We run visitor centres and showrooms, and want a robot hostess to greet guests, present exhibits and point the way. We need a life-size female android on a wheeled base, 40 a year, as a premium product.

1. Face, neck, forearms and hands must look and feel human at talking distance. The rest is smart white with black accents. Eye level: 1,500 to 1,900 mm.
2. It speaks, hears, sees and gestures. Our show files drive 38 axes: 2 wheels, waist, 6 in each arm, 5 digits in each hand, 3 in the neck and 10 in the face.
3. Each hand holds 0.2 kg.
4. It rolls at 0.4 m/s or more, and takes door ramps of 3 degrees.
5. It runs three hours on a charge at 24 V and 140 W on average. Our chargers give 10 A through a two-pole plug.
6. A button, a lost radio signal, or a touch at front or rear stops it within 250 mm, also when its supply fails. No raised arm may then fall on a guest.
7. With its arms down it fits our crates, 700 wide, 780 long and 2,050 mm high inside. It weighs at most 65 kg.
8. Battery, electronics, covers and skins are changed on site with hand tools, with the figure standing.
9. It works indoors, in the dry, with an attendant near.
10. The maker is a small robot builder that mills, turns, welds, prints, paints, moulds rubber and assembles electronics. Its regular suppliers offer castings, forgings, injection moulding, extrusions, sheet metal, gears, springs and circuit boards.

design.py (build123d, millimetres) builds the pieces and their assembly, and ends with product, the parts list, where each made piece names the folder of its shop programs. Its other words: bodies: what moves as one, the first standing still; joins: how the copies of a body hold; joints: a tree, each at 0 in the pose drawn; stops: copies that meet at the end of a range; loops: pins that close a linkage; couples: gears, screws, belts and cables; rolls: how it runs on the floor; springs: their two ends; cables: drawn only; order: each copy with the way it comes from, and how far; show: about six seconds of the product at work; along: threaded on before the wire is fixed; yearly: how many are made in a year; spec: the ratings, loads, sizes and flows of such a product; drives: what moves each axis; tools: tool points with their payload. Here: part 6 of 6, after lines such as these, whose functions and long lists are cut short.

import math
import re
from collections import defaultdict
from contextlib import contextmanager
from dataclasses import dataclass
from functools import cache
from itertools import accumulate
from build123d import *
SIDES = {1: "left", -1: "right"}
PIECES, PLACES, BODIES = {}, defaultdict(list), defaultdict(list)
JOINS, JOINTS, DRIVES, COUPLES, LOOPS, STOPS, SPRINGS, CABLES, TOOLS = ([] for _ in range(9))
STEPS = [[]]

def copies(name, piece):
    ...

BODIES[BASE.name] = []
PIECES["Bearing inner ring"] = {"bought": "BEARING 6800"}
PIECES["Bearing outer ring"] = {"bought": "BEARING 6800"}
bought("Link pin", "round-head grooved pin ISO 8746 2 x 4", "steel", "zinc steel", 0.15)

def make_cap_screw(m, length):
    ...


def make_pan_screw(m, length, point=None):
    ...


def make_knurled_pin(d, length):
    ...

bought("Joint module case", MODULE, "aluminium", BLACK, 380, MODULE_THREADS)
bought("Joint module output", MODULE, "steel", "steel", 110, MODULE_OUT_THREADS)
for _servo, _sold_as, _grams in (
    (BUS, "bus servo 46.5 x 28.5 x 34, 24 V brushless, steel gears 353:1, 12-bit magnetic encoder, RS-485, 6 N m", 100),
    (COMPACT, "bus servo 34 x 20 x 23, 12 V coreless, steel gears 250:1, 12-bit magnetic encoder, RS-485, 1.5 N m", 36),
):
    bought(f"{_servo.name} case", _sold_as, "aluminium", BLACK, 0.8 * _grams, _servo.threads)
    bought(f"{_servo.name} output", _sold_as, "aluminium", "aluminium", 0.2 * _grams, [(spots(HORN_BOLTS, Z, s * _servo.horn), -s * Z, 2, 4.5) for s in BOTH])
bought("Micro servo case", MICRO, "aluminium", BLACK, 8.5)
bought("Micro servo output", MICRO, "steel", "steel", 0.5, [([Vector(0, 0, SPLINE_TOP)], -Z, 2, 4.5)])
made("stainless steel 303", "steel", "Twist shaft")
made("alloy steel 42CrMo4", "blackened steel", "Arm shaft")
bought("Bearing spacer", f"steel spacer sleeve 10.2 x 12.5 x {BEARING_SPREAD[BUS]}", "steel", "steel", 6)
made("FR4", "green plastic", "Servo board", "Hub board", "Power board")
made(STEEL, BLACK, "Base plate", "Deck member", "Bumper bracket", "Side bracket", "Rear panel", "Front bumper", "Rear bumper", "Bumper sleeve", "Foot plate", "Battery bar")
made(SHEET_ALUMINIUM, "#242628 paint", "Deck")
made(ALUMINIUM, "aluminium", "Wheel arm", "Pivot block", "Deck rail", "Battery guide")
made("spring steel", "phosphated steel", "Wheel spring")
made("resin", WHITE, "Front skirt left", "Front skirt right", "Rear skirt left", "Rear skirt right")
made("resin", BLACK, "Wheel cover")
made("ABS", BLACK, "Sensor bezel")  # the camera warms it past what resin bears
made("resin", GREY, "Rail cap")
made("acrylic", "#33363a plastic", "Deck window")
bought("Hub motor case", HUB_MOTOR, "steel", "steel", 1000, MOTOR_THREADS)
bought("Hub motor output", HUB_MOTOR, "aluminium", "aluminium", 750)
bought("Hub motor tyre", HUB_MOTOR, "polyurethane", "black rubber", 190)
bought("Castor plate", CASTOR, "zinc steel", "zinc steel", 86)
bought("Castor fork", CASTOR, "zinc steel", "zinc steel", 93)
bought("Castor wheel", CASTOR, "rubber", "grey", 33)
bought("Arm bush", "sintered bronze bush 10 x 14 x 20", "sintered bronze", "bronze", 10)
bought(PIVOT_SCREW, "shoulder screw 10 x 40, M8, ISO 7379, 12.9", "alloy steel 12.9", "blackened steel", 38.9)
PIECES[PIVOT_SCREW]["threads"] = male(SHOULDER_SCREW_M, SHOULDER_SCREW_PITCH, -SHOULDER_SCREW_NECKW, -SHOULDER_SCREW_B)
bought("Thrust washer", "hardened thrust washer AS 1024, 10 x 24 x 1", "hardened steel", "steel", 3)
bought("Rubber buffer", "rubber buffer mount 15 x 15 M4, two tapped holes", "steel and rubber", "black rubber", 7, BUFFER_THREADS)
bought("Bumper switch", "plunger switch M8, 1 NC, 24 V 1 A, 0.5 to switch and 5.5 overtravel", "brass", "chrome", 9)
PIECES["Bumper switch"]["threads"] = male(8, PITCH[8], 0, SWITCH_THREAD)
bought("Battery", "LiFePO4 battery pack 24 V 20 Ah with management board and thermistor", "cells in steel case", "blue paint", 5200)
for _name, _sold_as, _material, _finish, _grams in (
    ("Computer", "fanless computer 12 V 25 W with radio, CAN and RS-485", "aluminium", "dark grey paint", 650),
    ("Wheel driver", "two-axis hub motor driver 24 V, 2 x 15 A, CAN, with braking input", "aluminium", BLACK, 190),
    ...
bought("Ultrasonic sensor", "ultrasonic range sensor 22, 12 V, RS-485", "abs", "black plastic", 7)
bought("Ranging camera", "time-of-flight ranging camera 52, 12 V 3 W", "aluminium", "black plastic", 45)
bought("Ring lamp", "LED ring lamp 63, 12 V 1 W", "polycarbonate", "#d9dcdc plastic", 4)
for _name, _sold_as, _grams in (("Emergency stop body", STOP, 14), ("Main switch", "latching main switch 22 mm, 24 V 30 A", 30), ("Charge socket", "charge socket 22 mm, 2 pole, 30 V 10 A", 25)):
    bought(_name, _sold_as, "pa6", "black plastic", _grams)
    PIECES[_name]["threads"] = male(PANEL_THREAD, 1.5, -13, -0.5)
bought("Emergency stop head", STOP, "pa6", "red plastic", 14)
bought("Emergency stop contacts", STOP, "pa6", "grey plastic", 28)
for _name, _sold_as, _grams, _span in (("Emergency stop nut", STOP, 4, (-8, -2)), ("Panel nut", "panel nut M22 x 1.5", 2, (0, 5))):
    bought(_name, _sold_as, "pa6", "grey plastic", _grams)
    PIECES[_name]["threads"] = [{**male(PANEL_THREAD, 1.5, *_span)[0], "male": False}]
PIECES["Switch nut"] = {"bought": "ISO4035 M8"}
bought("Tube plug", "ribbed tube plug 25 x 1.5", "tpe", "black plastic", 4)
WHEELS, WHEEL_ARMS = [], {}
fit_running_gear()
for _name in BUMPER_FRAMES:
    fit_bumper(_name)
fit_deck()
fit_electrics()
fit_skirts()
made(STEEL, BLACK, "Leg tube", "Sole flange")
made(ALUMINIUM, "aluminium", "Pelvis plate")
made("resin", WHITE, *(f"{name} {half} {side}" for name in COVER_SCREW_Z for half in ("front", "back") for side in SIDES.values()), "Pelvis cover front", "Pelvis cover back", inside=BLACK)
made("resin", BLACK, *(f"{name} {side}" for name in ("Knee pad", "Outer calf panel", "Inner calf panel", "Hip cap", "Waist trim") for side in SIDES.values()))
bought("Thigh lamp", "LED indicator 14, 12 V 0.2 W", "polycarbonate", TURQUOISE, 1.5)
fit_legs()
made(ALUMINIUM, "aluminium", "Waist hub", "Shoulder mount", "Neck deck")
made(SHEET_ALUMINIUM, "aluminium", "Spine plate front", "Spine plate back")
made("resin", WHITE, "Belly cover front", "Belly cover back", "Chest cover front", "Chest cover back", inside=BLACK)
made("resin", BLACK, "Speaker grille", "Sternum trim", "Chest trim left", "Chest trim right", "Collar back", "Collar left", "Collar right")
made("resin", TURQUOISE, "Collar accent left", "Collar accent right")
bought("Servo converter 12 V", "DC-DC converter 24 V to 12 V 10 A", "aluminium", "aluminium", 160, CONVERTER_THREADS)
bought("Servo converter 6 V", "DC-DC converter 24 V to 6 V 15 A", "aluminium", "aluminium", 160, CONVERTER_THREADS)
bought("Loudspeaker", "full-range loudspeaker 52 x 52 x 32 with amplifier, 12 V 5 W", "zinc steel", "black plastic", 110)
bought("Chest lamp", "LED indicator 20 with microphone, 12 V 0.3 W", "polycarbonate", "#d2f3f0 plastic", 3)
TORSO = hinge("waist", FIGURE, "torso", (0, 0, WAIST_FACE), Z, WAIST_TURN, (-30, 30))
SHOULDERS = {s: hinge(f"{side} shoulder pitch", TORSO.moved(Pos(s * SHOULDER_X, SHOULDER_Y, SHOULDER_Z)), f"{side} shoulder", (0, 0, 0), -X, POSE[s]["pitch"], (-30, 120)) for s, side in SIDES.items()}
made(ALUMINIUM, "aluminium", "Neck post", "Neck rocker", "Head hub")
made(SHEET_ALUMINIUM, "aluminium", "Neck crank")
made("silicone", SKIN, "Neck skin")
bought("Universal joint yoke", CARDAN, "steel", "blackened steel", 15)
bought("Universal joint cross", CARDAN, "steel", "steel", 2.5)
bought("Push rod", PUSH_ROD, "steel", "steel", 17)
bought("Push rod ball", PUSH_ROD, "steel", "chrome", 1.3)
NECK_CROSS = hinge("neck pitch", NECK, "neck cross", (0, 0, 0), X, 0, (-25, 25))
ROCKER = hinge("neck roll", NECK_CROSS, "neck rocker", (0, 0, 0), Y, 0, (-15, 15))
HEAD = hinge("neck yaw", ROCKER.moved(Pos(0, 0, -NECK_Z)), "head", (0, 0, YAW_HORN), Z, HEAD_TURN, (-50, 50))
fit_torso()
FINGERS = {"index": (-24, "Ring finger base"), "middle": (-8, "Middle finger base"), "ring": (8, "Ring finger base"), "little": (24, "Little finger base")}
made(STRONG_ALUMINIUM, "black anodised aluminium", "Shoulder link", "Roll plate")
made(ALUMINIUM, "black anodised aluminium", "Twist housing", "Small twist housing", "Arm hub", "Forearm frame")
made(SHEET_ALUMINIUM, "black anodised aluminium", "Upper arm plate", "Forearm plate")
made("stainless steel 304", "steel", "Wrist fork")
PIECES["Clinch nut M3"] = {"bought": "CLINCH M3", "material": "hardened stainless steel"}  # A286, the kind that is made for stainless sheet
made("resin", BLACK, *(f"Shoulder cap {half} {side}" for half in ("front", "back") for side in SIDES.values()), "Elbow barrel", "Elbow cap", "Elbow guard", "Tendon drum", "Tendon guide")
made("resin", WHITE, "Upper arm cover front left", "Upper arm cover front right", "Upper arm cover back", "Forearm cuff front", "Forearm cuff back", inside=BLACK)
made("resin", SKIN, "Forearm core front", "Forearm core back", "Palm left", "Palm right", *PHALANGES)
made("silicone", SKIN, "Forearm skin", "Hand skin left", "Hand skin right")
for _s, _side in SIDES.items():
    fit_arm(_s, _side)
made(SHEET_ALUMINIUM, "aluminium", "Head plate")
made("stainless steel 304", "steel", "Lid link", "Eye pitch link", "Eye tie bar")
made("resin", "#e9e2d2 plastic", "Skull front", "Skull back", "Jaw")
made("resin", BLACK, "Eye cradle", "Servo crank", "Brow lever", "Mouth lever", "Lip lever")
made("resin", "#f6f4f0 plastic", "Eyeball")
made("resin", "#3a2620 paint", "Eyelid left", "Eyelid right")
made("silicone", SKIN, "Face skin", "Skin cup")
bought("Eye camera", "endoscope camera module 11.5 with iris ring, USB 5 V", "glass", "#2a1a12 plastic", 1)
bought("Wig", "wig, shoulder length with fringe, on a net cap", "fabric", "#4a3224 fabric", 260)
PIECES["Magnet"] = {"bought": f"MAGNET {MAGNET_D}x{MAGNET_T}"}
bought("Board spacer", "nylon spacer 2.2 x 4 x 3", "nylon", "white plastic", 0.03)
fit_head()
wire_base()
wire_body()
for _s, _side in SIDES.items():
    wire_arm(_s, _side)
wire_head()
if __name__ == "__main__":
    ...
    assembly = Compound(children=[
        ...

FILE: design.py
        *copies("Knurled pin 2x18", make_knurled_pin(2, 18)),  # Knurled pin 2x18
        *copies("Pan screw M2x8, thread lock", make_pan_screw(2, 8)),  # Pan screw M2x8, thread lock
        *copies("Cap screw M3x12", make_cap_screw(3, 12)),  # Cap screw M3x12
    ])


def fingers(side, curl, *names):
    return {f"{side} {name}": curl for name in names or ("thumb", *FINGERS)}


def lids(shut):
    return {f"{side} lid": shut for side in SIDES.values()}


product = {
    "name": "Presenter android robot on a wheeled base",
    "yearly": 40,
    "pieces": {name: PIECES[name] for name in PLACES},
    "bodies": dict(BODIES),
    "joins": JOINS,
    "joints": JOINTS,
    "drives": DRIVES,
    "couples": COUPLES,
    "loops": LOOPS,
    "stops": STOPS,
    "springs": SPRINGS,
    "tools": TOOLS,
    "rolls": {"along": [0, -1, 0], "wheels": WHEELS},
    "cables": CABLES,
    "order": STEPS[0],
    "spec": {"grams": 59000, "volts": 24, "watts": 140, "run_hours": 3},
    "show": [
        {"move": {"roll": 300, "waist": 27, "neck yaw": 5, "left shoulder pitch": -30, "left shoulder roll": -8, "left elbow": -45, "right shoulder pitch": 30, "right elbow": 60, **lids(40)}, "seconds": 1.4},
        {"move": {"right shoulder pitch": 78, "right shoulder roll": 28, "right arm twist": 30, "right elbow": 80, "right wrist": -18, "neck roll": -8, "jaw": 12, "left brow": -5, "right brow": -5, "left mouth corner": -5, "right mouth corner": -5, **lids(0)}, "seconds": 1.3},
        {"move": {"right arm twist": -15, "right wrist": 15, "neck roll": 0, "neck pitch": 10, "jaw": 2, "lip": -3, "eye pitch": -10, "waist": 36}, "seconds": 0.8},
        {"move": {"waist": 52, "neck yaw": 35, "neck pitch": 0, "eye yaw": 20, "eye pitch": 0, "jaw": 10, "right shoulder pitch": 15, "right shoulder roll": 0, "right arm twist": 0, "right elbow": 40, "right forearm twist": 70,
                  "left shoulder pitch": 15, "left shoulder roll": 22, "left arm twist": 20, "left elbow": -45, "left forearm twist": 95, "left wrist": 15, **fingers("left", 55, "middle", "ring", "little"), **fingers("right", 30)}, "seconds": 1.6},
        {"move": {"roll": 0, **{drive["joint"]: 0 for drive in DRIVES if "wheel" not in drive["joint"]}}, "seconds": 1.7},
    ],
}
